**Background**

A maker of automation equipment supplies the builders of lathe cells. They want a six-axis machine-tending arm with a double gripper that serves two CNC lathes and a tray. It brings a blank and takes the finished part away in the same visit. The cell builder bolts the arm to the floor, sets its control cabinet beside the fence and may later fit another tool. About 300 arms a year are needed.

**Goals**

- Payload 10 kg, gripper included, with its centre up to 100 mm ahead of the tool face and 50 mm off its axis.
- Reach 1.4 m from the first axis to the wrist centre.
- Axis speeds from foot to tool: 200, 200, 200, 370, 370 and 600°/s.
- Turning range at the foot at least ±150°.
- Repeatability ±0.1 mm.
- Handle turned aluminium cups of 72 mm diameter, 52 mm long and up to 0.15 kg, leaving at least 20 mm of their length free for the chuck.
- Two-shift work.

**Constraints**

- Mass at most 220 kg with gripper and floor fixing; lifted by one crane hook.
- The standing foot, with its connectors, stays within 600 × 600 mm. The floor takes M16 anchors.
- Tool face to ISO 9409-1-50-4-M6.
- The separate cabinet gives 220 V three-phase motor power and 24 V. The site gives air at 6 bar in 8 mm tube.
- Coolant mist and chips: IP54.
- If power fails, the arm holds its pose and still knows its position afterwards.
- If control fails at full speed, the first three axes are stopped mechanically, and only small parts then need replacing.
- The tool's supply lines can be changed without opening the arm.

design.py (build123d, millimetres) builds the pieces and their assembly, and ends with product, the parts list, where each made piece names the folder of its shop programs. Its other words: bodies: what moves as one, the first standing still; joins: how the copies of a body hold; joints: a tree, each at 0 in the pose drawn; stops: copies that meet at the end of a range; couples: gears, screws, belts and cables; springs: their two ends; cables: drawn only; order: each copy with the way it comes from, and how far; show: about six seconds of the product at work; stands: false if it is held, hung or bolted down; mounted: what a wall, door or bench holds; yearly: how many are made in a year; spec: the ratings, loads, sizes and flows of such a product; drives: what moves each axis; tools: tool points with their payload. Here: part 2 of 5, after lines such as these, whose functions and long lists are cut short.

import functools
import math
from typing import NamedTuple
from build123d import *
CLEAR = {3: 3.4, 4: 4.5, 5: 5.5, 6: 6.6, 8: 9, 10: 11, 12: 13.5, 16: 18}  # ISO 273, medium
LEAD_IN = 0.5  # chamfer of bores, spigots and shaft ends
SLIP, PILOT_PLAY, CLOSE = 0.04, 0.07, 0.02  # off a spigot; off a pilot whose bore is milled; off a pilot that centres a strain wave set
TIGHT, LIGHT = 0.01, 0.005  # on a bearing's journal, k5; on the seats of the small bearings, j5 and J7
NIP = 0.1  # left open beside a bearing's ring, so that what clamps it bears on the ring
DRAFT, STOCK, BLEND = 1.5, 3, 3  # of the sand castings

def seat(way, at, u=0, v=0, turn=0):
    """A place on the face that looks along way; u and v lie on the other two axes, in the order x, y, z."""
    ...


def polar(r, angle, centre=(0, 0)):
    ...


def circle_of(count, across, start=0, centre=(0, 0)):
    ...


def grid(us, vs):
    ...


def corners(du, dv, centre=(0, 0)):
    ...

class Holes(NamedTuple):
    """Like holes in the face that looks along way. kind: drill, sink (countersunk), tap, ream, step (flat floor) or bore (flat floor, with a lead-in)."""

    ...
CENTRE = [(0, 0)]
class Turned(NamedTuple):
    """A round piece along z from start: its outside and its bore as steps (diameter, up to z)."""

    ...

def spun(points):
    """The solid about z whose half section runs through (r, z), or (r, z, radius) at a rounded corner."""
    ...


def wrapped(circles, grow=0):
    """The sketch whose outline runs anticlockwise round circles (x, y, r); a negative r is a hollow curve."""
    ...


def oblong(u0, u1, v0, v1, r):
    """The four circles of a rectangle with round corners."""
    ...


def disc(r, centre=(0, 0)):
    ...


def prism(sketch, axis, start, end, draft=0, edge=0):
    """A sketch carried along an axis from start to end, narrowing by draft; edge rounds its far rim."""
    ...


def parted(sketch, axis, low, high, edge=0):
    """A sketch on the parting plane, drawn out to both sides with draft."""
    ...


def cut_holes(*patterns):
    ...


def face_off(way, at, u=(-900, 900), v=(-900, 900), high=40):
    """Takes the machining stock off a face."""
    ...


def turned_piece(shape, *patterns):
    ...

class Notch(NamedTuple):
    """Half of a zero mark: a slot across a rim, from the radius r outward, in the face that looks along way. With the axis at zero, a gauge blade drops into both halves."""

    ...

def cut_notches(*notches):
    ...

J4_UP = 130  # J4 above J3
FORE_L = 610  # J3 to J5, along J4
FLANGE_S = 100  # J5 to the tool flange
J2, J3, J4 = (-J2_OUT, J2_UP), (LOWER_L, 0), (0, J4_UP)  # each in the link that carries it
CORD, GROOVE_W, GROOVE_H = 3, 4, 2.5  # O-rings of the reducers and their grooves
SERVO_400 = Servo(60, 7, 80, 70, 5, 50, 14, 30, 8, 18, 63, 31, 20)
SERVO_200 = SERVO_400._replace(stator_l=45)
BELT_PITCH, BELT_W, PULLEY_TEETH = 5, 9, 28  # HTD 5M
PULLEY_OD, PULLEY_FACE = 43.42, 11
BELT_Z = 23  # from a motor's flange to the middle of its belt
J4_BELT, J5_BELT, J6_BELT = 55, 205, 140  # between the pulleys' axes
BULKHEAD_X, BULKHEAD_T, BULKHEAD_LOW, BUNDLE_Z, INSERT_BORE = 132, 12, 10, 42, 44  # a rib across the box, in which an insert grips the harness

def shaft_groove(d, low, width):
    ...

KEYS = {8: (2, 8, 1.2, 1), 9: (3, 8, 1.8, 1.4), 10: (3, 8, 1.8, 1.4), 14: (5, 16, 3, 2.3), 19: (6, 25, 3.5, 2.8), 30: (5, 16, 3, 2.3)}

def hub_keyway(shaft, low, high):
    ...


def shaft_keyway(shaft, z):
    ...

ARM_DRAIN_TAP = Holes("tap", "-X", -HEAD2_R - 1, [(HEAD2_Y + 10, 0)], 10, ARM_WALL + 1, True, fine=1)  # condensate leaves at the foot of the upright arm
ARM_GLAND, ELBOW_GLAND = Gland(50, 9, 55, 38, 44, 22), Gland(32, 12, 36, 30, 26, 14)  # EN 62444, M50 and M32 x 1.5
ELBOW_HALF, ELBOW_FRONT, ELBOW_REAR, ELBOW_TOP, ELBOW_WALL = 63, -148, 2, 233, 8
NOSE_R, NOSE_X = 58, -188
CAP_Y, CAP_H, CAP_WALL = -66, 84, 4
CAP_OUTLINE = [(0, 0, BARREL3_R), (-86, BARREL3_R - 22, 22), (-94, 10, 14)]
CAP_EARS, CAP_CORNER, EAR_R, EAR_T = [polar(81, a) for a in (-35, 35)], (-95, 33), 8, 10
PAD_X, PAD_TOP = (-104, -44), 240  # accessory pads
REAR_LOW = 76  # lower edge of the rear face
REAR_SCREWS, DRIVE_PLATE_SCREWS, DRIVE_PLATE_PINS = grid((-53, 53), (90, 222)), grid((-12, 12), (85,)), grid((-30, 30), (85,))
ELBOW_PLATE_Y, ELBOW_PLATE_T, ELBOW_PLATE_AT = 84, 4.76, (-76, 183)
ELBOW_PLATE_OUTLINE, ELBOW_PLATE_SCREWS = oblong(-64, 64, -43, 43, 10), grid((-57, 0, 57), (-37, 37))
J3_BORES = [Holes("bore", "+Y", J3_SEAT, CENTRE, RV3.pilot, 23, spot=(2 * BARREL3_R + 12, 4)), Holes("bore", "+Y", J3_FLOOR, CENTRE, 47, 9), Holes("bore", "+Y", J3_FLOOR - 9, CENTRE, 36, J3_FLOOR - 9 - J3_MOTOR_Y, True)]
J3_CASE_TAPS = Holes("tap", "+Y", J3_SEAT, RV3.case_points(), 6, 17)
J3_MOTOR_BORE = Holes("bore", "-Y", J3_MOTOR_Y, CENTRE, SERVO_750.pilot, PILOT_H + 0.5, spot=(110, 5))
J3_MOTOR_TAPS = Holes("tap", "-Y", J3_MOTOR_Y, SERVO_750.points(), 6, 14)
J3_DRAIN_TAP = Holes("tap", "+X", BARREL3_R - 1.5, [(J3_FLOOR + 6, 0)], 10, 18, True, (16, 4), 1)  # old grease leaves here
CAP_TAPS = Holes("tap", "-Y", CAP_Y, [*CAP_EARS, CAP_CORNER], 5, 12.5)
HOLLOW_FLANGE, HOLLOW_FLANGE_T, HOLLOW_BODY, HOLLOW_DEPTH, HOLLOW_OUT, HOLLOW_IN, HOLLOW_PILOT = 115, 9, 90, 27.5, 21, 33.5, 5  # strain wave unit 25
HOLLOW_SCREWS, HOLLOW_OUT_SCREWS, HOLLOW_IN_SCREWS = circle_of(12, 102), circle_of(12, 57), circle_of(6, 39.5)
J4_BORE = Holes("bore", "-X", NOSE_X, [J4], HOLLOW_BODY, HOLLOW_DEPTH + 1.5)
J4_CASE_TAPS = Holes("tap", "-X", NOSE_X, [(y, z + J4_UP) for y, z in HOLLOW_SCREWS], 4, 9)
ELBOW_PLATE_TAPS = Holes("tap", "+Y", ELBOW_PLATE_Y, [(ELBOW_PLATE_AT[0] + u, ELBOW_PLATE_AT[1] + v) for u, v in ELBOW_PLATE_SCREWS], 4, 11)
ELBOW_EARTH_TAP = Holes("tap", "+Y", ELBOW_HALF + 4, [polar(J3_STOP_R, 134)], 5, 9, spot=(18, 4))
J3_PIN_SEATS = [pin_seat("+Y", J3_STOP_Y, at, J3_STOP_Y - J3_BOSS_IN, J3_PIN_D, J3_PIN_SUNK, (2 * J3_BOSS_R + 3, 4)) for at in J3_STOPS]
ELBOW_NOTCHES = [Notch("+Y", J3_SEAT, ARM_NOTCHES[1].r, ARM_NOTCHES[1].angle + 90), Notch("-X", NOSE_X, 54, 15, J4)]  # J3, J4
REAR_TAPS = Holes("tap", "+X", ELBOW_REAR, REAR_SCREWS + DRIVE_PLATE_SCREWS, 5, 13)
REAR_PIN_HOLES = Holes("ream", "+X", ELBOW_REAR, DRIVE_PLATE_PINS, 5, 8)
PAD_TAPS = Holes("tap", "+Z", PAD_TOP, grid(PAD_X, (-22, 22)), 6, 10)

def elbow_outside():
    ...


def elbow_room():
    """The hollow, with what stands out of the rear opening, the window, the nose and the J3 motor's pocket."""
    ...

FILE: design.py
def make_elbow_housing():
    with BuildPart() as elbow:
        add(elbow_outside())
        add(elbow_room(), mode=Mode.SUBTRACT)
        face_off("+Y", ELBOW_PLATE_Y)
        face_off("-Y", CAP_Y)
        face_off("-X", NOSE_X)
        face_off("+X", ELBOW_REAR, v=(REAR_LOW, 300))
        face_off("+Z", PAD_TOP)
        cut_holes(*J3_BORES, J3_CASE_TAPS, J3_MOTOR_BORE, J3_MOTOR_TAPS, J3_DRAIN_TAP, CAP_TAPS, J4_BORE, J4_CASE_TAPS, REAR_TAPS, REAR_PIN_HOLES, PAD_TAPS)
        cut_holes(*sum(J3_PIN_SEATS, ()), ELBOW_PLATE_TAPS, ELBOW_EARTH_TAP)
        cut_notches(*ELBOW_NOTCHES)
    return elbow.part


# The elbow plate's x is the elbow's, and its y points down.
ELBOW_GLAND_AT, HOSE_SOCKET_AT, AIR_LINKS = (6, -5), (-37, -14), [(-18, 20), (-40, 20)]
ELBOW_PLATE_HOLES = Holes("drill", "+Z", ELBOW_PLATE_T, ELBOW_PLATE_SCREWS, CLEAR[4], ELBOW_PLATE_T, True)
HOSE_SOCKET_TAP = Holes("tap", "+Z", ELBOW_PLATE_T, [HOSE_SOCKET_AT], 25, ELBOW_PLATE_T, True, fine=1.5)
AIR_LINK_TAPS = Holes("tap", "+Z", ELBOW_PLATE_T, AIR_LINKS, 14, ELBOW_PLATE_T, True, fine=1)


def make_elbow_plate():
    with BuildPart() as plate:
        add(prism(wrapped(ELBOW_PLATE_OUTLINE), "Z", 0, ELBOW_PLATE_T))
        cut_holes(ELBOW_PLATE_HOLES, ELBOW_GLAND.hole(ELBOW_PLATE_T, ELBOW_GLAND_AT), HOSE_SOCKET_TAP, AIR_LINK_TAPS)
    return plate.part


# Cap and covers are drawn with their joint face on z = 0.
COVER_STOCK = 2
CAP_EAR_HOLES = Holes("drill", "+Z", EAR_T - 1, CAP_EARS, CLEAR[5], EAR_T - 1, True, (10, 3))
CAP_CORNER_HOLE = Holes("drill", "+Z", EAR_T - 1, [CAP_CORNER], CLEAR[5], EAR_T - 1, True, (9, CAP_H - EAR_T + 1))


@functools.cache
def elbow_cap_outside():
    with BuildPart() as cap:
        add(prism(wrapped(CAP_OUTLINE), "Z", -COVER_STOCK, CAP_H, DRAFT, 7))
        for ear in CAP_EARS:
            add(prism(wrapped([(*ear, EAR_R), (ear[0] * 0.8, ear[1] * 0.8, EAR_R + 2)]), "Z", -COVER_STOCK, EAR_T, DRAFT, 1.5))
            fillet(cap.edges(Select.NEW), BLEND)
    return cap.part


@functools.cache
def elbow_cap_room():
    with BuildPart() as room:
        add(prism(wrapped(CAP_OUTLINE, -CAP_WALL), "Z", -COVER_STOCK, CAP_H - CAP_WALL, DRAFT, 4))
        add(prism(wrapped([(*CAP_CORNER, 8), (CAP_CORNER[0] - 12, CAP_CORNER[1], 10)]), "Z", -COVER_STOCK, CAP_H), mode=Mode.SUBTRACT)
        fillet(room.edges(Select.NEW), BLEND)
    return room.part


def make_elbow_cap():
    with BuildPart() as cap:
        add(elbow_cap_outside())
        add(elbow_cap_room(), mode=Mode.SUBTRACT)
        face_off("-Z", 0)
        cut_holes(CAP_EAR_HOLES, CAP_CORNER_HOLE)
    return cap.part


# Drive plate and rear cover: their x and y are the elbow's y and z.
DRIVE_PLATE_T, REAR_FLANGE_T, REAR_COVER_H, COVER_WALL = 10, 4, 53, 4
REAR_OUTLINE, REAR_DOME = oblong(-62, 62, 78, 231, 15), oblong(-53, 53, 95, 221, 18)
J4_MOTOR, J4_TRAVEL = (0, J4_UP + J4_BELT), 1.5
JUNCTION_AT, JUNCTION_SIDE, JUNCTION_END = (39, 182), 6.5, 21
JUNCTION_SCREWS = [(JUNCTION_AT[0], JUNCTION_AT[1] + up) for up in (-JUNCTION_END - 4, JUNCTION_END + 4)]
JUNCTION_WINDOW = oblong(JUNCTION_AT[0] - JUNCTION_SIDE - 0.2, JUNCTION_AT[0] + JUNCTION_SIDE + 0.2, JUNCTION_AT[1] - JUNCTION_END - 0.2, JUNCTION_AT[1] + JUNCTION_END + 0.2, 3)
DRIVE_PLATE_BORES = [Holes("bore", "-Z", 0, [J4], 42, 7.5), Holes("bore", "-Z", 7.5, [J4], 38, DRIVE_PLATE_T - 7.5, True)]  # the 6806 is pressed on its shaft, and slides here
DRIVE_PLATE_HOLES = Holes("drill", "+Z", DRIVE_PLATE_T - 5.5, DRIVE_PLATE_SCREWS, CLEAR[5], DRIVE_PLATE_T - 5.5, True, (10, 5.5))
DRIVE_PLATE_THROUGH = [Holes("drill", "-Z", 0, REAR_SCREWS, CLEAR[5], DRIVE_PLATE_T, True), Holes("ream", "-Z", 0, DRIVE_PLATE_PINS, 5.03, DRIVE_PLATE_T, True),
                       Holes("tap", "+Z", DRIVE_PLATE_T, JUNCTION_SCREWS, 3, DRIVE_PLATE_T, True)]
LEAD_CLIP_TAP = Holes("tap", "+Z", DRIVE_PLATE_T, [(30, 136)], 4, DRIVE_PLATE_T, True)
REAR_COVER_HOLES = Holes("drill", "+Z", REAR_FLANGE_T - 0.5, REAR_SCREWS, CLEAR[5], REAR_FLANGE_T - 0.5, True, (10, 3))
BREATHER_AT, BREATHER_WALL, REAR_BOTTOM = (-24, 25), 8, REAR_DOME[0][1] - REAR_DOME[0][2]
REAR_ROOM = [(u, max(v, REAR_BOTTOM + BREATHER_WALL + r - COVER_WALL), r - COVER_WALL) for u, v, r in REAR_DOME]  # the lower wall is the thicker, for the breather's thread
BREATHER_TAP = Holes("tap", "-Y", REAR_BOTTOM + 1.5, [BREATHER_AT], 12, BREATHER_WALL, True, (18, 3), 1)


def slot(centre, across, travel, upright=False):
    """The two circles of a slot in which a screw or pilot moves by travel each way."""
    return [(centre[0] + way * travel * (not upright), centre[1] + way * travel * upright, across / 2) for way in (-1, 1)]


DRIVE_PLATE_SLOTS = [slot(J4_MOTOR, SERVO_400.pilot + 0.2, J4_TRAVEL, True)] + [slot(p, CLEAR[5], J4_TRAVEL, True) for p in SERVO_400.points(J4_MOTOR)]


def make_drive_plate():
    with BuildPart() as plate:
        with BuildSketch():
            add(wrapped(REAR_OUTLINE))
            for opening in (*DRIVE_PLATE_SLOTS, JUNCTION_WINDOW):
                add(wrapped(opening), mode=Mode.SUBTRACT)
        extrude(amount=DRIVE_PLATE_T)
        cut_holes(*DRIVE_PLATE_BORES, DRIVE_PLATE_HOLES, *DRIVE_PLATE_THROUGH, LEAD_CLIP_TAP)
    return plate.part


@functools.cache
def rear_cover_outside():
    with BuildPart() as cover:
        add(prism(wrapped(REAR_OUTLINE), "Z", -COVER_STOCK, REAR_FLANGE_T, DRAFT, 1.5))
        add(prism(wrapped(REAR_DOME), "Z", 0, REAR_COVER_H, DRAFT, 16))
        fillet(cover.edges(Select.NEW), BLEND)
    return cover.part


@functools.cache
def rear_cover_room():
    return prism(wrapped(REAR_ROOM), "Z", -COVER_STOCK, REAR_COVER_H - COVER_WALL, DRAFT, 12)


def make_rear_cover():
    with BuildPart() as cover:
        add(rear_cover_outside())
        add(rear_cover_room(), mode=Mode.SUBTRACT)
        face_off("-Z", 0)
        cut_holes(REAR_COVER_HOLES, BREATHER_TAP)
    return cover.part


# ---------------------------------------------------------------- J4 shaft, hub and neck

J4_IN = NOSE_X + HOLLOW_IN  # the reducer's input face
J4_BELT_X = ELBOW_REAR + BELT_Z
J4_SHAFT_D = 30
J4_SHAFT = Turned(J4_IN - 3, [(52, J4_IN + 6), (33, ELBOW_REAR), (J4_SHAFT_D + TIGHT, ELBOW_REAR + 7), (J4_SHAFT_D - 0.02, J4_BELT_X + 6)], [(46, J4_IN), (21, J4_BELT_X + 6)])
J4_SHAFT_HOLES = Holes("drill", "-Z", J4_IN, HOLLOW_IN_SCREWS, CLEAR[3], 6, True)
J4_SET_X, J4_KEY_X = ELBOW_REAR + 14, ELBOW_REAR + 19  # the key drives the pulley, and the set screw keeps it from sliding
J4_PULLEY = Turned(ELBOW_REAR + 10.5, [(PULLEY_OD, J4_BELT_X + PULLEY_FACE / 2)], [(J4_SHAFT_D, J4_BELT_X + PULLEY_FACE / 2)], 0.3)
J4_PULLEY_TAP = Holes("tap", "-Y", -PULLEY_OD / 2, [(0, J4_SET_X)], 4, 8, True)
J4_OUT, HUB_FACE = HOLLOW_OUT - NOSE_X, 225  # ahead of J3
J4_TUBE_D, J4_TUBE_WALL, J4_TUBE_L, J4_TUBE_SEAT = 19.05, 1.2, 254, 18.5
J4_TUBE = Turned(0, [(J4_TUBE_D, J4_TUBE_L - 11), (J4_TUBE_SEAT + 0.06, J4_TUBE_L)], [(J4_TUBE_D - 2 * J4_TUBE_WALL, J4_TUBE_L)], 0.3)  # its turned end is pressed into the hub
NECK_SPIGOT, NECK_SCREWS = 72, circle_of(8, 96, 22.5)
J4_GROOVE, J4_TUBE_END = 5, HUB_FACE - 3.5  # the heads of the reducer's screws stand in the groove behind the hub
J4_HUB = Turned(HOLLOW_FLANGE_T + J4_GROOVE - NOSE_X, [(2 * NOSE_R, HUB_FACE)], [(92, J4_OUT - HOLLOW_PILOT + 0.5), (76, J4_OUT), (38, J4_OUT + 2), (J4_TUBE_SEAT, J4_TUBE_END), (NECK_SPIGOT, HUB_FACE)])
J4_HUB_HOLES = Holes("drill", "+Z", J4_OUT + 8.5, HOLLOW_OUT_SCREWS, CLEAR[4], 8.5, True, (8, 4))
J4_HUB_TAPS = Holes("tap", "+Z", HUB_FACE, NECK_SCREWS, 6, 12.5)
J4_HUB_NOTCH = Notch("+Z", HUB_FACE, ELBOW_NOTCHES[1].r, -ELBOW_NOTCHES[1].angle)
GROOVE_DEPTH, GROOVE_TOP, GROOVE_FLOOR, GROOVE_ROUND = 2.16, 3.25, 3.05, 1.48  # HTD 5M


def pulley_groove():
    with BuildSketch() as groove:
        r = PULLEY_OD / 2
        Polygon((r + 0.3, GROOVE_TOP / 2), (r - GROOVE_DEPTH, GROOVE_FLOOR / 2), (r - GROOVE_DEPTH, -GROOVE_FLOOR / 2), (r + 0.3, -GROOVE_TOP / 2), align=None)
        fillet(groove.vertices().sort_by(Axis.X)[:2], GROOVE_ROUND)
    return groove.sketch


def pulley_grooves(middle):
    cutter = prism(pulley_groove(), "Z", middle - PULLEY_FACE / 2, middle + PULLEY_FACE / 2)
    with PolarLocations(0, PULLEY_TEETH):
        add(cutter, mode=Mode.SUBTRACT)


def make_j4_shaft():
    with BuildPart() as shaft:
        add(turned_piece(J4_SHAFT, J4_SHAFT_HOLES))
        shaft_keyway(J4_SHAFT_D, J4_KEY_X)
    return shaft.part


def make_j4_pulley():
    with BuildPart() as pulley:
        add(turned_piece(J4_PULLEY, J4_PULLEY_TAP))
        pulley_grooves(J4_BELT_X)
        hub_keyway(J4_SHAFT_D, J4_PULLEY.start, J4_PULLEY.end)
    return pulley.part


def make_j4_hub():
    with BuildPart() as hub:
        add(turned_piece(J4_HUB, J4_HUB_HOLES, J4_HUB_TAPS))
        cut_notches(J4_HUB_NOTCH)
    return hub.part


def make_j4_cable_tube():
    return turned_piece(J4_TUBE)


# The neck is drawn along z, which runs forward; its x and y lie as the forearm's y and -z.
NECK_R, NECK_BORE, NECK_FLANGE, NECK_SQUARE, NECK_FACE = 37, 58, 236, 318, 338
SQUARE_Y, SQUARE_Z, SQUARE_R, FORE_SPIGOT = 53, 56, 9, 68
FORE_SCREWS, FORE_PIN = corners(45.5, 48), -44
NECK_LUG = oblong(NECK_R - 4, NOSE_R + 2, HUB_FACE + 1, NECK_FLANGE + 8, 5)  # under the round flange, between two of its screws
NECK_HOLES = Holes("drill", "+Z", NECK_FLANGE - 2, NECK_SCREWS, CLEAR[6], NECK_FLANGE - 2 - HUB_FACE, True, (11, NECK_FACE - NECK_FLANGE + 2))  # the counterbores pass the square flange, for the driver
SQUARE_HOLES = Holes("drill", "-Z", NECK_SQUARE + 7, FORE_SCREWS, CLEAR[6], NECK_FACE - NECK_SQUARE - 7, True, (11, 9))
SQUARE_PIN_HOLE = Holes("ream", "+Z", NECK_FACE, [(0, -FORE_PIN)], 6.03, 9)
NECK_SPIGOTS = [("-Z", HUB_FACE, NECK_SPIGOT - PILOT_PLAY, 3), ("+Z", NECK_FACE, FORE_SPIGOT - PILOT_PLAY, 4)]  # way, face, diameter, height


@functools.cache
def neck_outside():
    rear, front = HUB_FACE - 3 - COVER_STOCK, NECK_FACE + 4 + COVER_STOCK
    crown = oblong(-SQUARE_Y, SQUARE_Y, -SQUARE_Z, SQUARE_Z, SQUARE_R)
    with BuildPart() as neck:
        add(prism(wrapped([crown[0], (0, -SQUARE_Z + SQUARE_R - 1.2, SQUARE_R), *crown[1:3], (0, SQUARE_Z - SQUARE_R + 1.2, SQUARE_R), crown[3]]), "Z", rear - 5, front + 5))
        add(parted(wrapped(oblong(-70, 70, NECK_SQUARE - 1, front + 9, 3)), "X", -70, 70), mode=Mode.INTERSECT)
        add(spun([(0, rear - 5), (NOSE_R, rear - 5), (NOSE_R, NECK_FLANGE - 0.5, 3), (NECK_R, NECK_FLANGE + 0.5, 4), (NECK_R, NECK_SQUARE - 1.2, 3), (NECK_R + 6, NECK_SQUARE + 0.5), (NECK_R + 6, NECK_FACE), (0, NECK_FACE)]))
        add(parted(wrapped(oblong(-70, 70, rear - 1, front + 1, 3)), "X", -70, 70), mode=Mode.INTERSECT)
        add(parted(wrapped(NECK_LUG), "X", -8, 8, 3))
    return neck.part


@functools.cache
def neck_room():
    return spun([(0, HUB_FACE - 42), (NECK_BORE / 2, HUB_FACE - 40), (NECK_BORE / 2, NECK_FACE + 40), (0, NECK_FACE + 42)])


def make_neck():
    with BuildPart() as neck:
        add(neck_outside())
        for way, face, d, high in NECK_SPIGOTS:
            face_off(way, face)
            with Locations(seat(way, face)):
                add(spun([(0, 0), (d / 2, 0), (d / 2, high - LEAD_IN), (d / 2 - LEAD_IN, high), (0, high)]))
        add(neck_room(), mode=Mode.SUBTRACT)
        cut_holes(NECK_HOLES, SQUARE_HOLES, SQUARE_PIN_HOLE)
    return neck.part


# ---------------------------------------------------------------- forearm, about the wrist centre

FORE_HIGH, FORE_HALF, FORE_REAR = 58, 53, FORE_L - NECK_FACE
FORK_HALF, FORK_DEEP = 38, 96
FORE_ROOM = (103, 256, 45, 50)  # from, to, half width, half height
HATCH_X, HATCH_L, HATCH_W, HATCH_Z, HATCH_T = 197, 126, 84, 61, 4.76
HATCH_SCREWS = grid((-56, 0, 56), (-35, 35))
SIDE_OUTLINE = [(0, 0, FORE_HIGH), (FORE_REAR - 28, 24 - FORE_HIGH, 24), (FORE_REAR - 28, FORE_HIGH - 24, 24)]
SIDE_SCREWS = [polar(FORE_HIGH - 5, a) for a in (135, 180, 225)] + grid((0, 80, 160, 236), (5 - FORE_HIGH, FORE_HIGH - 5)) + grid((FORE_REAR - 9,), (-22, 22))
SIDE_FLANGE_T, SIDE_H = 6, 36
MOTOR_PLATE_L, MOTOR_PLATE_W, MOTOR_PLATE_T, MOTOR_PLATE_SCREWS, WRIST_TRAVEL = 66, 91, 4.76, corners(22, 40), 2
JACK_BACK, JACK_UP, JACK_SCREWS = 40.5, 3.5, [(0, -8), (0, 8)]
HAT_D, HAT_LOW, HAT_HIGH, HAT_OUT_D, HAT_OUT = 90, 44, 61, 70, 34  # strain wave unit 20, along J5
HAT_SCREWS, HAT_OUT_SCREWS = circle_of(12, 83, 15), [polar(30.5, 90 + side * a) for side in (1, -1) for a in (67.5, 112.5, 157.5)]
EAR_BEARING, EAR_SHOULDER = 42, 41.5  # inner side of the 6812, which floats: the reducer's bearing locates the wrist

J5_BORES = [Holes("bore", "+Y", FORE_HALF, CENTRE, HAT_D, FORE_HALF - HAT_LOW), Holes("bore", "+Y", HAT_LOW, CENTRE, 72, HAT_LOW - FORK_HALF + 0.5, True)]
J5_CASE_TAPS = Holes("tap", "+Y", HAT_LOW, HAT_SCREWS, 3, HAT_LOW - FORK_HALF + 0.5, True)
EAR_BORES = [Holes("bore", "-Y", -FORE_HALF, CENTRE, 78, FORE_HALF - EAR_SHOULDER), Holes("bore", "-Y", -EAR_SHOULDER, CENTRE, 74, EAR_SHOULDER - FORK_HALF + 0.5, True)]
SIDE_TAPS = {way: [Holes("tap", way, y, SIDE_SCREWS, 4, 8.5), Holes("tap", way, y, [(x + u, v) for u, v in MOTOR_PLATE_SCREWS], 5, 9, True),
                   Holes("tap", way, y, [(x - JACK_BACK + u, v) for u, v in JACK_SCREWS], 4, 9, x - JACK_BACK > FORE_ROOM[0])] for way, y, x in (("+Y", FORE_HALF, J5_BELT), ("-Y", -FORE_HALF, J6_BELT))}
HATCH_TAPS = {way: Holes("tap", way, z, [(HATCH_X + u, v) for u, v in HATCH_SCREWS], 4, 6.5) for way, z in (("+Z", HATCH_Z), ("-Z", -HATCH_Z))}
FORE_REAR_BORES = [Holes("bore", "+X", FORE_REAR, CENTRE, FORE_SPIGOT, 4.5), Holes("bore", "+X", FORE_REAR - 4.5, CENTRE, 56, FORE_REAR - FORE_ROOM[1] - 4, True)]
FORE_REAR_HOLES = [Holes("tap", "+X", FORE_REAR, FORE_SCREWS, 6, 13.5), Holes("ream", "+X", FORE_REAR, [(0, FORE_PIN)], 6, 8)]
FORE_NOTCH = Notch("+Z", FORE_HIGH + 7, 0, -90, (0, FORK_HALF + 7))  # in the far pad, open toward the wrist


@functools.cache
def forearm_outside():
    with BuildPart() as fore:
        with BuildSketch() as side:
            Circle(FORE_HIGH)
            Rectangle(FORE_REAR + 20, 2 * FORE_HIGH, align=(Align.MIN, Align.CENTER))
        add(prism(side.sketch, "Y", -70, 70))
        for way in (1, -1):  # pads of the hatches and of the J5 zero marks
            add(prism(wrapped(oblong(HATCH_X - HATCH_L / 2, HATCH_X + HATCH_L / 2, -HATCH_W / 2, HATCH_W / 2, 8), 1), "Z", way * (FORE_HIGH - 1), way * (HATCH_Z + 2.5), DRAFT))
            fillet(fore.edges(Select.NEW), BLEND - 0.5)
            add(prism(wrapped(oblong(-17, 17, way * 49 - 12, way * 49 + 12, 8)), "Z", FORE_HIGH - 5, FORE_HIGH + 7, 12, 3))
            fillet(fore.edges(Select.NEW), BLEND)
        add(parted(wrapped(oblong(-80, FORE_REAR + 4, -FORE_HALF - 4, FORE_HALF + 4, 3)), "Z", -70, 70), mode=Mode.INTERSECT)
        for way in (1, -1):
            add(prism(wrapped(oblong(-100, FORK_DEEP, -FORK_HALF, FORK_HALF, 8), 70 * math.tan(math.radians(DRAFT))), "Z", way * 70, 0, DRAFT), mode=Mode.SUBTRACT)
    return fore.part


@functools.cache
def forearm_room():
    """The hollow, with what stands out of the motors' openings and the hatches."""
    front, rear, half, high = FORE_ROOM
    with BuildPart() as room:
        with Locations(((front + rear) / 2, 0, 0)):
            Box(rear - front, 2 * half, 2 * high)
        fillet(room.edges(), 3)
        for at in FORE_SCREWS:
            add(prism(disc(9.5, at), "X", rear + 1, rear - 10, 0, 2), mode=Mode.SUBTRACT)
        for x, way in ((J5_BELT, 1), (J6_BELT, -1)):
            add(prism(wrapped([(x - 28, -29, 6), (x + 28, -29, 6), (x + 28.8, 0, 6), (x + 28, 29, 6), (x - 28, 29, 6), (x - 28.8, 0, 6)]), "Y", 0, way * (FORE_HALF + 28)))
        add(parted(wrapped(oblong(-80, FORE_REAR + 4, -FORE_HALF - 26, FORE_HALF + 26, 3)), "Z", -70, 70), mode=Mode.INTERSECT)
        for way in (1, -1):
            add(prism(wrapped(oblong(HATCH_X - 48, HATCH_X + 48, -27, 27, 8)), "Z", way * (high - 2), way * (HATCH_Z + 20), DRAFT))
    return room.part


def make_forearm():
    with BuildPart() as fore:
        add(forearm_outside())
        add(forearm_room(), mode=Mode.SUBTRACT)
        for way, y in (("+Y", FORE_HALF), ("-Y", -FORE_HALF)):
            face_off(way, y)
        for way, z in (("+Z", HATCH_Z), ("-Z", -HATCH_Z)):
            face_off(way, z, u=(FORK_DEEP, 300))
        face_off("+X", FORE_REAR)
        cut_holes(*J5_BORES, J5_CASE_TAPS, *EAR_BORES, *SIDE_TAPS["+Y"], *SIDE_TAPS["-Y"], *HATCH_TAPS.values(), *FORE_REAR_BORES, *FORE_REAR_HOLES)
        cut_notches(FORE_NOTCH)
    return fore.part


SIDE_HOLES = Holes("drill", "+Z", SIDE_FLANGE_T - 1, SIDE_SCREWS, CLEAR[4], SIDE_FLANGE_T - 1, True, (8, SIDE_H))
HATCH_HOLES = Holes("sink", "+Z", HATCH_T, HATCH_SCREWS, CLEAR[4], HATCH_T, True)
MOTOR_PLATE_HOLES = Holes("drill", "+Z", MOTOR_PLATE_T, SERVO_200.points(), CLEAR[5], MOTOR_PLATE_T, True)
JACK_L, JACK_W, JACK_H = 10, 26, 9
JACK_HOLES = Holes("drill", "+Z", JACK_H, JACK_SCREWS, CLEAR[4], JACK_H, True)
JACK_TAP = Holes("tap", "-X", -JACK_L / 2, [(0, JACK_UP)], 4, JACK_L, True)

@functools.cache
def side_cover_outside():
    with BuildPart() as cover:
        add(prism(wrapped(SIDE_OUTLINE), "Z", -COVER_STOCK, SIDE_FLANGE_T, DRAFT, 1.5))
        add(prism(wrapped(SIDE_OUTLINE, -5), "Z", 0, SIDE_H, DRAFT, 17))
        fillet(cover.edges(Select.NEW), BLEND - 0.5)
    return cover.part


@functools.cache
def side_cover_room():
    return prism(wrapped(SIDE_OUTLINE, -7 - COVER_WALL), "Z", -COVER_STOCK, SIDE_H - COVER_WALL, DRAFT, 8)


def make_side_cover():
    with BuildPart() as cover:
        add(side_cover_outside())
        add(side_cover_room(), mode=Mode.SUBTRACT)
        face_off("-Z", 0)
        cut_holes(SIDE_HOLES)
    return cover.part


def make_hatch():
    with BuildPart() as hatch:
        with BuildSketch():
            RectangleRounded(HATCH_L, HATCH_W, 8)
        extrude(amount=HATCH_T)
        cut_holes(HATCH_HOLES)
    return hatch.part


def make_motor_plate():
    with BuildPart() as plate:
        with BuildSketch():
            RectangleRounded(MOTOR_PLATE_L, MOTOR_PLATE_W, 4)
            Circle(SERVO_200.pilot / 2 + 0.15, mode=Mode.SUBTRACT)
            with Locations(*MOTOR_PLATE_SCREWS):
                SlotCenterToCenter(2 * WRIST_TRAVEL, CLEAR[5], mode=Mode.SUBTRACT)
        extrude(amount=MOTOR_PLATE_T)
        cut_holes(MOTOR_PLATE_HOLES)
    return plate.part


def make_tension_block():
    with BuildPart() as block:
        with BuildSketch():
            RectangleRounded(JACK_L, JACK_W, 2)
        extrude(amount=JACK_H)
        cut_holes(JACK_HOLES, JACK_TAP)
    return block.part


# ---------------------------------------------------------------- wrist: z is the distance from the wrist centre

WRIST_BELT = FORE_HALF + BELT_Z
J5_BEARINGS = (51.5, 64.5)  # two 6801
SEAL_ROOM = 3.5  # ahead of the first bearing of the J5 shaft and of the cross shaft: a lip seal keeps the wrist's grease off the belt
J5_CAP = Turned(J5_BEARINGS[0] - SEAL_ROOM, [(30, HAT_HIGH - 2), (48 - SLIP, HAT_HIGH), (HAT_D, HAT_HIGH + 3), (34, J5_BEARINGS[1] + 5)], [(21 - LIGHT, J5_BEARINGS[0] + 5), (18, J5_BEARINGS[1] - NIP), (21 - LIGHT, J5_BEARINGS[1] + 5)], 0.3)
J5_SPACER = Turned(J5_BEARINGS[0] + 5, [(14.8, J5_BEARINGS[1])], [(12.1, J5_BEARINGS[1])], 0.2)  # takes the end screw's pull past the balls
J5_CAP_HOLES = Holes("drill", "+Z", HAT_HIGH + 3, HAT_SCREWS, CLEAR[3], 3, True)
J5_WAVE = (35, 47)  # the wave generator's hub
J5_PULLEY_SEAT = WRIST_BELT + 4  # the washer lies here
J5_SHAFT = Turned(J5_WAVE[0] + 0.5, [(9 - 0.02, J5_WAVE[1]), (15, J5_BEARINGS[0]), (12 + LIGHT, J5_BEARINGS[1] + 4.8), (10 - 0.02, J5_PULLEY_SEAT - 0.5)], edge=0.3)
J5_SHAFT_TAPS = [Holes("tap", "-Z", J5_SHAFT.start, CENTRE, 3, 8), Holes("tap", "+Z", J5_SHAFT.end, CENTRE, 3, 8)]
J5_KEYS = [(9, 41.5), (10, 74.5)]  # shaft, middle
J5_PULLEY = Turned(J5_BEARINGS[1] + 5, [(14.8, WRIST_BELT - PULLEY_FACE / 2), (PULLEY_OD, WRIST_BELT + PULLEY_FACE / 2)], [(10, J5_PULLEY_SEAT), (18, WRIST_BELT + PULLEY_FACE / 2)], 0.3)


def make_j5_cap():
    return turned_piece(J5_CAP, J5_CAP_HOLES)


def make_j5_spacer():
    return turned_piece(J5_SPACER)


def make_j5_shaft():
    with BuildPart() as shaft:
        add(turned_piece(J5_SHAFT, *J5_SHAFT_TAPS))
        for key in J5_KEYS:
            shaft_keyway(*key)
    return shaft.part


def make_j5_pulley():
    with BuildPart() as pulley:
        add(turned_piece(J5_PULLEY))
        pulley_grooves(WRIST_BELT)
        hub_keyway(10, J5_PULLEY.start, J5_PULLEY.end)
    return pulley.part


WRIST_R, WRIST_HALF, WRIST_FACE = 48, 36, 43
WRIST_OUTLINE = [(0, 0, WRIST_R), (WRIST_HALF - 5, WRIST_FACE - 1, 5), (5 - WRIST_HALF, WRIST_FACE - 1, 5)]
CUP_D, CUP_W, CUP_L, CUP_HUB, CUP_PD = 60, 6.5, 21.4, 4.6, 43.18  # strain wave set 17: spline, its width, the cup's length, the hub's height, the teeth
CUP_SEAT = 45.6  # the circular spline lies on the sleeve here
CUP_SCREWS, CUP_BOSS_SCREWS = circle_of(12, 54), circle_of(6, 19)
HUB_SCREWS, SLEEVE_SCREWS, RETAINER_SCREWS = circle_of(4, 49), corners(28.5, 28.5), circle_of(6, 63.5, 30)
WRIST_HUB_BORE = Holes("bore", "-Y", -WRIST_HALF, CENTRE, 40, WRIST_HALF + 17)
WRIST_HUB_TAPS = Holes("tap", "-Y", -WRIST_HALF, HUB_SCREWS, 4, 10)
J5_OUT_HOLES = Holes("drill", "-Y", HAT_OUT - 9, HAT_OUT_SCREWS, CLEAR[4], 9, True, (8, WRIST_HALF + HAT_OUT - 9))
WRIST_FAR_BORES = [Holes("bore", "+Y", WRIST_HALF, CENTRE, HAT_OUT_D, WRIST_HALF - HAT_OUT), Holes("bore", "+Y", HAT_OUT, CENTRE, 24, HAT_OUT - 17, True)]
SKIRT_D, SKIRT_L = 65, 7  # of the J6 sleeve: its one bore centres the circular spline and the carrier of the wave generator
WRIST_FRONT_BORES = [Holes("bore", "+Z", WRIST_FACE, CENTRE, SKIRT_D, SKIRT_L + 0.5), Holes("step", "+Z", WRIST_FACE - SKIRT_L - 0.5, CENTRE, CUP_D + 1, 13 - SKIRT_L),
                     Holes("bore", "+Z", WRIST_FACE - 13.5, CENTRE, 30, 22)]
WRIST_GREASE_TAP = Holes("tap", "-Z", 1 - WRIST_R, CENTRE, 10, WRIST_R - 20, True, (16, 3), 1)  # the J5 unit, the mitre gears and the J6 set share one room, which is filled here
WRIST_NOTCH = Notch("+Y", WRIST_HALF, WRIST_R - 5, 0)
SLEEVE_TAPS = Holes("tap", "+Z", WRIST_FACE, SLEEVE_SCREWS, 4, 9)


@functools.cache
def wrist_body_outside():
    return parted(wrapped(WRIST_OUTLINE, 0.5), "Y", -WRIST_HALF - COVER_STOCK, WRIST_HALF + COVER_STOCK)


def make_wrist_body():
    with BuildPart() as wrist:
        add(wrist_body_outside())
        face_off("+Y", WRIST_HALF)
        face_off("-Y", -WRIST_HALF)
        face_off("+Z", WRIST_FACE)
        cut_holes(WRIST_HUB_BORE, WRIST_HUB_TAPS, J5_OUT_HOLES, *WRIST_FAR_BORES, *WRIST_FRONT_BORES, SLEEVE_TAPS, WRIST_GREASE_TAP)
        cut_notches(WRIST_NOTCH)
    return wrist.part


MITRE_M, MITRE_TEETH, MITRE_BORE, MITRE_FRONT, MITRE_BACK = 1.25, 20, 8, 10, 21  # module, teeth, bore; front and back face from the apex
MITRE_KEY = 15.5  # each gear is keyed, and an end screw draws it against its shoulder
MITRE_END_TAP = Holes("tap", "-Z", MITRE_FRONT + 0.3, CENTRE, 3, 8)
CROSS_BEARINGS = (28, 50)  # two 6802
WRIST_HUB = Turned(CROSS_BEARINGS[0] - SEAL_ROOM, [(40 - PILOT_PLAY, WRIST_HALF), (60 + TIGHT, EAR_BEARING + 10), (65, CROSS_BEARINGS[1] + 5)], [(24 - LIGHT, CROSS_BEARINGS[0] + 5), (21, CROSS_BEARINGS[1]), (24 - LIGHT, CROSS_BEARINGS[1] + 5)], 0.3)
WRIST_HUB_HOLES = Holes("drill", "+Z", WRIST_HALF + 12, HUB_SCREWS, CLEAR[4], 12, True, (8, 7))
CLIP_GROOVE = (14.3, CROSS_BEARINGS[1] + 5, 1.1)  # DIN 471: diameter, from, width
CROSS_KEY = FORE_HALF + SERVO_200.key_z
CROSS_SHAFT = Turned(MITRE_END_TAP.at, [(MITRE_BORE - 0.02, MITRE_BACK), (18, CROSS_BEARINGS[0]), (15 + LIGHT, FORE_HALF + SERVO_200.shoulder), (14 - 0.02, FORE_HALF + SERVO_200.shaft_l)], edge=0.3)
J6_BEARINGS = (21.5, 28.5)  # two 688
CARRIER_BACK = J6_BEARINGS[1] + 5
J6_CARRIER = Turned(J6_BEARINGS[0], [(23, CARRIER_BACK), (CUP_D - CLOSE, CUP_SEAT - CUP_W)], [(16 - LIGHT, J6_BEARINGS[0] + 5), (13.5, J6_BEARINGS[1] - NIP), (16 - LIGHT, CARRIER_BACK + 0.5), (21, CUP_SEAT - CUP_W - 1), (44, CUP_SEAT - CUP_W)], 0.3)
J6_SPACER = Turned(J6_BEARINGS[0] + 5, [(10.4, J6_BEARINGS[1])], [(8.1, J6_BEARINGS[1])], 0.1)  # takes the pull of the mitre gear's screw past the balls
J6_CARRIER_HOLES = Holes("drill", "-Z", CARRIER_BACK, CUP_SCREWS, CLEAR[3], CUP_SEAT - CUP_W - CARRIER_BACK, True)
J6_CARRIER_WAYS = Holes("drill", "-Z", CARRIER_BACK, circle_of(2, 34), CLEAR[3], CUP_SEAT - CUP_W - 1 - CARRIER_BACK, True)  # for the grease
J6_WAVE = CUP_SEAT - CUP_W - CUP_HUB  # end of the wave generator's hub
J6_SHAFT = Turned(MITRE_END_TAP.at, [(MITRE_BORE - 0.02, MITRE_BACK), (8 + LIGHT, CARRIER_BACK), (10.4, J6_WAVE), (8 - 0.02, CUP_SEAT - 0.8)], edge=0.3)
J6_KEYS = (MITRE_KEY, J6_WAVE + 5.2)
J6_SHAFT_TAP = Holes("tap", "+Z", J6_SHAFT.end, CENTRE, 3, 7.5)
DISC_T, DISC_BOSS = 4, 3  # of the clamp disc, between the flexspline and the bearing; its boss reaches into the bearing, and keeps it flat
ROLLER_S, ROLLER_D, ROLLER_OD, ROLLER_W = CUP_SEAT + CUP_L + DISC_T, 30, 55, 10  # crossed roller bearing
SLEEVE_FLANGE, SLEEVE_END, NOSE_END = WRIST_FACE + 9, ROLLER_S + ROLLER_W + 1, 86
SLEEVE_SQUARE = oblong(-WRIST_HALF, WRIST_HALF, -WRIST_HALF, WRIST_HALF, 7.5)
J6_SLEEVE = Turned(WRIST_FACE - SKIRT_L, [(SKIRT_D - SLIP, WRIST_FACE), (98, SLEEVE_FLANGE), (2 * WRIST_HALF, SLEEVE_END)], [(CUP_D, CUP_SEAT), (46, ROLLER_S), (ROLLER_OD, SLEEVE_END)])
SLEEVE_HOLES = Holes("drill", "+Z", SLEEVE_FLANGE, SLEEVE_SCREWS, CLEAR[4], SLEEVE_FLANGE - WRIST_FACE, True)
SLEEVE_CUP_TAPS = Holes("tap", "-Z", CUP_SEAT, CUP_SCREWS, 3, 9)
SLEEVE_END_TAPS = Holes("tap", "+Z", SLEEVE_END, RETAINER_SCREWS, 3, 7)
SLEEVE_GREASE_TAP = Holes("tap", "+Y", WRIST_HALF - 4.5, [(0, 63)], 10, 9.5, True, (16, 4.5), 1)  # old grease leaves here
J6_RETAINER = Turned(ROLLER_S + ROLLER_W, [(ROLLER_OD - SLIP, SLEEVE_END + NIP), (2 * WRIST_HALF, NOSE_END)], [(47, NOSE_END)], 0.3)
RETAINER_HOLES = Holes("sink", "+Z", NOSE_END, RETAINER_SCREWS, CLEAR[3], NOSE_END - SLEEVE_END, True)
CLAMP_DISC = Turned(CUP_SEAT + CUP_L - 3, [(11 - SLIP, CUP_SEAT + CUP_L), (27, CUP_SEAT + CUP_L + 0.6), (37, ROLLER_S), (ROLLER_D - 0.5, ROLLER_S + DISC_BOSS), (10 - CLOSE, ROLLER_S + DISC_BOSS + 2.5)], edge=0.3)
CLAMP_DISC_HOLES = Holes("drill", "-Z", CUP_SEAT + CUP_L, CUP_BOSS_SCREWS, CLEAR[5], DISC_T + DISC_BOSS, True)
TOOL_SCREWS, TOOL_PIN = circle_of(4, 50, 45), [(25, 0)]  # ISO 9409-1-50-4-M6
# Six M5 hold the flexspline, as in its catalogue: 76 N m by friction on greased faces. The disc stops 0.2 short of the flange, so all their pull clamps the
# bearing's inner ring, whose width may be 0.075 under size.
FLANGE_BACK = NOSE_END + 1
TOOL_FLANGE = Turned(ROLLER_S + DISC_BOSS + 2 * NIP, [(ROLLER_D + TIGHT, ROLLER_S + ROLLER_W), (40, FLANGE_BACK), (63 - 0.02, FLANGE_S)], [(10, FLANGE_S - 6), (31.5, FLANGE_S)])
TOOL_FLANGE_HOLES = [Holes("tap", "-Z", TOOL_FLANGE.start, CUP_BOSS_SCREWS, 5, 11), Holes("tap", "+Z", FLANGE_S, TOOL_SCREWS, 6, FLANGE_S - FLANGE_BACK, True), Holes("ream", "+Z", FLANGE_S, TOOL_PIN, 6, 7)]
RETAINER_NOTCH = Notch("+Z", NOSE_END, 32, 120, depth=2.5)
FLANGE_NOTCH = Notch("-Z", FLANGE_BACK, 28.5, RETAINER_NOTCH.angle, depth=4)


def make_wrist_hub():
    return turned_piece(WRIST_HUB, WRIST_HUB_HOLES)


def make_cross_shaft():
    with BuildPart() as shaft:
        add(turned_piece(CROSS_SHAFT, MITRE_END_TAP))
        shaft_groove(*CLIP_GROOVE)
        shaft_keyway(SERVO_200.shaft, CROSS_KEY)
        shaft_keyway(MITRE_BORE, MITRE_KEY)
    return shaft.part


def make_j6_carrier():
    return turned_piece(J6_CARRIER, J6_CARRIER_HOLES, J6_CARRIER_WAYS)


def make_j6_spacer():
    return turned_piece(J6_SPACER)


def make_j6_shaft():
    with BuildPart() as shaft:
        add(turned_piece(J6_SHAFT, J6_SHAFT_TAP, MITRE_END_TAP))
        for middle in J6_KEYS:
            shaft_keyway(MITRE_BORE, middle)
    return shaft.part


def make_j6_sleeve():
    with BuildPart() as sleeve:
        add(turned_piece(J6_SLEEVE))
        with BuildSketch(Plane.XY.offset(WRIST_FACE)):
            Circle(60)
            add(wrapped(SLEEVE_SQUARE, 0.3), mode=Mode.SUBTRACT)
        extrude(amount=SLEEVE_FLANGE - WRIST_FACE, mode=Mode.SUBTRACT)
        cut_holes(SLEEVE_HOLES, SLEEVE_CUP_TAPS, SLEEVE_END_TAPS, SLEEVE_GREASE_TAP)
    return sleeve.part


def make_j6_retainer():
    with BuildPart() as retainer:
        add(turned_piece(J6_RETAINER, RETAINER_HOLES))
        cut_notches(RETAINER_NOTCH)
    return retainer.part


def make_clamp_disc():
    return turned_piece(CLAMP_DISC, CLAMP_DISC_HOLES)


def make_tool_flange():
    with BuildPart() as flange:
        add(turned_piece(TOOL_FLANGE, *TOOL_FLANGE_HOLES))
        cut_notches(FLANGE_NOTCH)
    return flange.part


# ---------------------------------------------------------------- double gripper

TOOL_PLATE_S, TOOL_PLATE_T, TOOL_PLATE_L, TOOL_PLATE_W = 128, 9, 188, 56
GRIPPER_X, GRIPPER_S = 64, TOOL_PLATE_S + TOOL_PLATE_T
GRIPPER_L, GRIPPER_W, GRIPPER_H, JAW_T, JAW_H = 60, 55, 38, 13, 58
JAW_OPEN, JAW_SHUT, JAW_GRIP = 50, 34, 44  # a jaw's inner face from the gripper's middle
GRIPPER_SCREWS, PUSHER_PITCH, JAW_SCREWS = corners(12, 21), 14, (8, 19)
WORK_D, WORK_L, WORK_S = 72, 52, 88  # the cup, and its centre below the gripper's back
POST_SCREWS, POST_PIN = circle_of(4, 23, 45), [(13, 0)]  # the dowel clocks the plate on the post's pilot
TOOL_POST = Turned(FLANGE_S - 4, [(31.5 - SLIP, FLANGE_S), (63, FLANGE_S + 6), (36, TOOL_PLATE_S), (12 - CLOSE, TOOL_PLATE_S + 6)])
POST_HOLES = Holes("drill", "+Z", FLANGE_S + 6, TOOL_SCREWS, CLEAR[6], 6, True)
POST_PIN_HOLE = Holes("ream", "+Z", FLANGE_S + 6, TOOL_PIN, 6.03, 6, True)
POST_TAPS = Holes("tap", "+Z", TOOL_PLATE_S, POST_SCREWS, 5, 10)
POST_PLATE_PIN = Holes("ream", "+Z", TOOL_PLATE_S, POST_PIN, 5, 8)
VALVE_X, VALVE_SCREWS, GLAND_X, GLAND_S, GLAND_SCREWS = -50, [(10, -16), (10, 16)], -87, 110, [(0, -16), (0, 16)]
GLAND_BLOCK_T, GLAND_BLOCK_W, GLAND_BLOCK_H = 10, 42, 33
TOOL_PLATE_POST = Holes("drill", "+Z", TOOL_PLATE_T - 5.2, POST_SCREWS, CLEAR[5], TOOL_PLATE_T - 5.2, True, (9.5, 5.2))
TOOL_PLATE_GRIPPERS = Holes("sink", "-Z", 0, [(x + u, v) for x in (-GRIPPER_X, GRIPPER_X) for u, v in GRIPPER_SCREWS], CLEAR[5], TOOL_PLATE_T, True)
TOOL_PLATE_HOLES = [Holes("ream", "-Z", 0, CENTRE, 12, TOOL_PLATE_T, True), Holes("ream", "-Z", 0, POST_PIN, 5.02, TOOL_PLATE_T, True),
                    Holes("tap", "-Z", 0, [(VALVE_X + u, v) for u, v in VALVE_SCREWS] + [(GLAND_X, v) for _, v in GLAND_SCREWS], 4, TOOL_PLATE_T, True)]
GLAND_BLOCK_HOLES = Holes("drill", "+Z", GLAND_BLOCK_H, GLAND_SCREWS, CLEAR[4], GLAND_BLOCK_H, True)
GLAND_BLOCK_TAP = Holes("tap", "-X", -GLAND_BLOCK_T / 2, [(0, TOOL_PLATE_S - GLAND_S)], 20, GLAND_BLOCK_T, True, fine=1.5)
# The fingers are cranked along the cup's axis. Its foot lies 70 from J6, 12 below the forearm when it stands on a belt, and 24 of it are free for a chuck.
# The two grippers face opposite ways, so that half a turn of J6 puts one in the other's place.
FINGER_W, FINGER_BAND, FINGER_FOOT, FOOT_END, FINGER_SCREW_V = 22, 10, (28, -45), -33, -39
FINGER_START, FINGER_CRANK = 2, 22  # the foot begins so far from the gripper's middle, and runs so far before the band
FINGER_FOOT_OUTLINE = oblong(FINGER_FOOT[0], JAW_GRIP, FINGER_FOOT[1], FOOT_END, 1.5)
FINGER_TAPS = Holes("tap", "+X", JAW_GRIP, [(FINGER_SCREW_V, y - FINGER_START) for y in JAW_SCREWS], 4, 8.5)
# The backing ring is a sprung pusher: it gives way to a long blank, and seats a short one on the chuck's stop as the fingers open.
RING_T, RING_OD, RING_ID, RING_Y, RING_STEM, RING_GAP = 4.76, 74, 44, -18, 32, 26
PUSH, ROD_X, GUIDE_ROD, PUSHER_W, PUSHER_H = 5, 10, (6, 40, 5), 33, 13  # travel; the guide screws' place, and their shoulder, length and thread
PUSHER_FRONT = RING_Y + RING_T + PUSH
PUSHER_BACK = RING_Y + RING_T + GUIDE_ROD[1]
SPRING_WIRE, SPRING_D, SPRING_COILS, SPRING_FREE, SPRING_SEAT = 0.5, 8, 8, 22, 9  # a pair gives 3 to 5 N, of the 9 that the fingers hold on a wet cup
SPRING_L = SPRING_SEAT + PUSH
RING_TAPS = Holes("tap", "+Z", RING_T, [(x, GRIPPER_H + PUSHER_H / 2 - WORK_S) for x in (-ROD_X, ROD_X)], GUIDE_ROD[2], RING_T, True)
PUSHER_HOLES = Holes("drill", "+Z", PUSHER_H, [(0, 0), (0, PUSHER_PITCH)], CLEAR[5], PUSHER_H, True)
PUSHER_GUIDES = Holes("ream", "-Y", PUSHER_FRONT + SPRING_SEAT, [(x, PUSHER_H / 2) for x in (-ROD_X, ROD_X)], GUIDE_ROD[0], GUIDE_ROD[1] - SPRING_L, True, (SPRING_D + 0.5, SPRING_SEAT))


def make_tool_post():
    return turned_piece(TOOL_POST, POST_HOLES, POST_PIN_HOLE, POST_TAPS, POST_PLATE_PIN)


def make_tool_plate():
    with BuildPart() as plate:
        with BuildSketch():
            RectangleRounded(TOOL_PLATE_L, TOOL_PLATE_W, 3)
        extrude(amount=TOOL_PLATE_T)
        cut_holes(TOOL_PLATE_POST, TOOL_PLATE_GRIPPERS, *TOOL_PLATE_HOLES)
    return plate.part


def make_gland_block():
    with BuildPart() as block:
        with BuildSketch():
            RectangleRounded(GLAND_BLOCK_T, GLAND_BLOCK_W, 3)
        extrude(amount=GLAND_BLOCK_H)
        cut_holes(GLAND_BLOCK_HOLES, GLAND_BLOCK_TAP)
    return block.part


def finger_outline():
    """About the centre of the gripped cup; x runs out to the jaw, y away from the gripper."""
    r, (foot_x, foot_y) = WORK_D / 2, FINGER_FOOT
    heel = (foot_x, -math.sqrt(r**2 - foot_x**2))
    with BuildSketch() as finger:
        with BuildLine():
            Polyline(heel, FINGER_FOOT, (JAW_GRIP, foot_y), (JAW_GRIP, -26), polar(r + FINGER_BAND, -5))
            RadiusArc(polar(r + FINGER_BAND, -5), polar(r + FINGER_BAND, 44), -r - FINGER_BAND)
            Line(polar(r + FINGER_BAND, 44), polar(r, 54))
            RadiusArc(polar(r, 54), heel, r)
        make_face()
        fillet(finger.vertices().filter_by(lambda v: v.Y > 20 or v.X < foot_x + 1 or v.Y < foot_y + 1), 1.5)
    return finger.sketch


def make_finger():
    with BuildPart() as finger:
        add(prism(wrapped(FINGER_FOOT_OUTLINE), "Z", 0, FINGER_CRANK))
        add(prism(finger_outline(), "Z", FINGER_CRANK, FINGER_CRANK + FINGER_W))
        cut_holes(FINGER_TAPS)
    return finger.part


def make_mirrored_finger():
    with BuildPart() as finger:
        add(mirror(make_finger(), Plane.XY, mode=Mode.PRIVATE))
    return finger.part


def make_backing_ring():
    """About the cup's centre; the cup's rim lies on its upper face."""
    with BuildPart() as ring:
        with BuildSketch():
            Circle(RING_OD / 2)
            RectangleRounded(RING_STEM, WORK_S - GRIPPER_H - 1, 3, align=(Align.CENTER, Align.MAX))
            Circle(RING_ID / 2, mode=Mode.SUBTRACT)
            Rectangle(RING_GAP, RING_OD, rotation=-20, align=(Align.CENTER, Align.MIN), mode=Mode.SUBTRACT)
        extrude(amount=RING_T)
        cut_holes(RING_TAPS)
    return ring.part


def make_pusher_block():
    with BuildPart() as block:
        add(prism(wrapped(oblong(-PUSHER_W / 2, PUSHER_W / 2, PUSHER_FRONT, PUSHER_BACK, 1.5)), "Z", 0, PUSHER_H))
        cut_holes(PUSHER_HOLES, PUSHER_GUIDES)
    return block.part


def make_pusher_spring():
    return turned_piece(Turned(0, [(SPRING_D, SPRING_L)], [(SPRING_D - 2 * SPRING_WIRE, SPRING_L)], 0))


def make_cup():
    r = WORK_D / 2
    return spun([(r - 3, 0), (r, 0), (r, WORK_L, 1.5), (r - 4, WORK_L), (r - 4, WORK_L - 1), (0, WORK_L - 1), (0, WORK_L - 4), (r - 3, WORK_L - 4)])


# ---------------------------------------------------------------- standard parts

HEADS = {3: (5.5, 2.5), 4: (7, 3), 5: (8.5, 4), 6: (10, 5), 8: (13, 6), 10: (16, 8), 12: (18, 10), 16: (24, 14)}  # ISO 4762: head, key
WASHERS = {5: (5.3, 10, 1), 6: (6.4, 12, 1.6), 16: (17, 30, 3)}  # ISO 7089: bore, outside, thickness
PINION_DISC, J5_DISC, J6_DISC = (6.6, 22, 2), (3.2, 12, 1), (3.2, 9, 0.8)  # large washers on the shafts' ends
PLUG_RING, GEAR_RING = (10.2, 14, 1), (6.2, 10, 1)  # DIN 7603
BEARINGS = {688: (8, 16, 5), 6801: (12, 21, 5), 6802: (15, 24, 5), 6806: (30, 42, 7), 6810: (50, 65, 7), 6812: (60, 78, 10)}
J1_SEAL, INPUT_SEAL, J5_SEAL, CROSS_SEAL, J6_SEAL = (40, 52, 7), (30, 47, 7), (15, 21, 3), (18, 24, 3), (40, 47, 4)  # shaft, bore, width


def hexagon(across, low, high):
    with BuildSketch() as shape:
        RegularPolygon(across / 2, 6, major_radius=False)
    return prism(shape.sketch, "Z", low, high)


def male(d, pitch, high, low):
    return [{"male": True, "d": d, "pitch": pitch, "from": [0, 0, high], "to": [0, 0, low]}]


@functools.cache
def make_screw(standard, m, length):
    r, tip = m / 2, min(0.6, 0.12 * m)
    head, key = HEADS[round(m)]
    top, key, outline = {"ISO4762": (m, key, [(r, 0), (head / 2, 0), (head / 2, 0.9 * m), (head / 2 - 0.1 * m, m)]),
                         "ISO7380": (0.55 * m, 0.6 * m, [(r, 0), (0.95 * m, 0), (0.95 * m, 0.1 * m), (0.75 * m, 0.38 * m), (0.4 * m, 0.55 * m)]),
                         "ISO10642": (0, 0.6 * m, [(r, -0.62 * m), (1.12 * m, 0)]),
                         "ISO4026": (0, r, [(r, 0)]),
                         "TAPPING": (2.4, 1.8, [(r, 0), (2.75, 0), (2.75, 1.4), (1.8, 2.4)])}[standard]
    point = [(0.3, -length), (r, 2.3 - length)] if standard == "TAPPING" else [(r - tip, -length), (r, tip - length)]
    with BuildPart() as screw:
        add(spun([(0, -length), *point, *outline, (0, top)]))
        add(hexagon(key, top, top - 0.45 * m), mode=Mode.SUBTRACT)
    return screw.part


@functools.cache
def make_ring(bore, outside, thickness, edge=0):
    """A washer, shim or sleeve."""
    return turned_piece(Turned(0, [(outside, thickness)], [(bore, thickness)], edge))


GUIDE_THREAD, GUIDE_UNDERCUT = 9.5, 1.5


def make_guide_screw():
    """Its shoulder ends on z = 0."""
    d, length, m = GUIDE_ROD
    with BuildPart() as screw:
        add(turned_piece(Turned(-GUIDE_THREAD, [(m, -GUIDE_UNDERCUT), (3.9, 0), (d - SLIP, length), (10, length + 4.5)], edge=0.2)))
        add(hexagon(3, length + 4.5, length + 2), mode=Mode.SUBTRACT)
    return screw.part


def make_dowel(d, length):
    return turned_piece(Turned(0, [(d, length)], edge=d / 10))


def make_key(shaft):
    width, length, _, _ = KEYS[shaft]
    with BuildPart() as key:
        with BuildSketch():
            SlotOverall(length, width)
        extrude(amount=width)
    return key.part


def make_o_ring(bore, cord=CORD):
    with BuildPart() as ring:
        Torus((bore + cord) / 2, cord / 2)
    return ring.part


def make_inner_ring(number):
    d, outside, width = BEARINGS[number]
    return make_ring(d, d + 0.32 * (outside - d), width)


def make_outer_ring(number):
    d, outside, width = BEARINGS[number]
    shield, r = (d + 0.4 * (outside - d)) / 2, outside / 2
    return spun([(shield, 0), (r - 0.3, 0), (r, 0.3), (r, width - 0.3), (r - 0.3, width), (shield, width)])


def ball_track(number):
    d, outside, width = BEARINGS[number]
    r, half = (d + 0.36 * (outside - d)) / 2, 0.125 * (outside - d)
    return spun([(r - half / 2, width / 2 - half), (r + half / 2, width / 2 - half / 2), (r + half / 2, width / 2 + half / 2), (r - half / 2, width / 2 + half)])


def make_thin_inner_ring(number):
    """The row of balls is drawn as a ridge on this ring."""
    d, outside, width = BEARINGS[number]
    with BuildPart() as ring:
        add([make_ring(d, d + 0.32 * (outside - d), width), ball_track(number)])
    return ring.part


def make_thin_outer_ring(number):
    with BuildPart() as ring:
        add(make_outer_ring(number))
        add(ball_track(number), mode=Mode.SUBTRACT)
    return ring.part


def make_lip_seal(d, outside, w):
    """The open side, with the lip, faces +z."""
    r, h = d / 2, (outside - d) / 2
    shell = [(0.93, 0), (1, 0.1), (1, 0.9), (0.93, 1), (0.72, 1), (0.72, 0.28)]
    lip = [(0.3, 0.28), (0.3, 0.56), (0.4, 0.66), (0.36, 0.88), (0.23, 0.95), (0, 0.72), (0.2, 0.28), (0.22, 0)]
    return spun([(r + a * h, b * w) for a, b in shell] + [(r + a * w, b * w) for a, b in lip])


def make_circlip():
    r = CLIP_GROOVE[0] / 2
    with BuildPart() as clip:
        with BuildSketch():
            with Locations((0, 0.4)):
                Circle(r + 1.8)
            with Locations((-3.4, -r - 1), (3.4, -r - 1)):
                Circle(1.9)
                Circle(0.85, mode=Mode.SUBTRACT)
            Circle(r, mode=Mode.SUBTRACT)
            Rectangle(3.3, 12, align=(Align.CENTER, Align.MAX), mode=Mode.SUBTRACT)
        extrude(amount=1)
    return clip.part


def make_eye_bolt():
    with BuildPart() as bolt:
        add(spun([(0, -20.5), (5, -20.5), (6, -19.5), (6, 0), (15, 0), (15, 4.5), (3.5, 10), (0, 10)]))
        with Locations(seat("-Y", 0, 0, 26.5)):
            Torus(21, 6)
    return bolt.part


def make_grease_plug():
    with BuildPart() as plug:
        add(turned_piece(Turned(-8, [(10, 0), (14, 3)])))
        add(hexagon(5, 3, -2), mode=Mode.SUBTRACT)
    return plug.part


def make_drain_plug():
    with BuildPart() as plug:
        add(turned_piece(Turned(-8, [(ARM_DRAIN_TAP.d, 0)])))
        add(hexagon(5, 0, -4), mode=Mode.SUBTRACT)
    return plug.part


def make_breather():
    with BuildPart() as breather:
        add([turned_piece(Turned(-7, [(BREATHER_TAP.d, 0), (14, 20)], edge=1)), hexagon(15, 0, 6)])
    return breather.part


class Clip(NamedTuple):
    """A loop clamp; its bundle lies along y, and its screw stands on +x."""

    bundle: float
    band: float
    screw: float
    up: float  # the bundle's axis
    legs: float
    m: int


HARNESS_CLIP, LEAD_CLIP, HOSE_CLIP = Clip(25, 15, 22, 15.3, 2.2, 6), Clip(13.5, 10, 20, 8.25, 1.5, 4), Clip(12.5, 12, 14, 8, 1.6, 4)
CLIP_SPACER = (4.3, 7, SIDE_H - SIDE_FLANGE_T + 1)  # under the hose's clips, on two screws of the far side cover, and under the lead clip


def make_clip(size):
    with BuildPart() as clip:
        with BuildSketch(Plane.XZ):
            with Locations((0, size.up)):
                Circle(size.up)
            Rectangle(size.screw + 1.25 * size.m, size.legs, align=Align.MIN)
            with Locations((0, size.up)):
                Circle(size.bundle / 2, mode=Mode.SUBTRACT)
        extrude(amount=size.band / 2, both=True)
        cut_holes(Holes("drill", "+Z", size.legs, [(size.screw, 0)], size.m + 0.4, size.legs, True))
    return clip.part


# Each lead's place and diameter in the seals that grip it
ARM_WAYS = [((-6, 0), 11), ((7, 0), 8), ((1, 8), 8), ((1, -8), 8), ((9, 7), 4)]  # power, signal, air, air, earth
ELBOW_WAYS = [((-3.5, -3.5), 11), ((4.5, 4.5), 8)]  # power, signal
J1_WAYS = [((0, 0), 11), *zip(circle_of(7, 22, 90), (8, 8, 6, 8, 8, 6, 8))]
RUBBER_FIT = 0.4  # on the diameter of what is pushed into a hole
HARNESS_SEAL = Turned(-9, [(INSERT_BORE + 2, 0), (INSERT_BORE + 6, 3)])
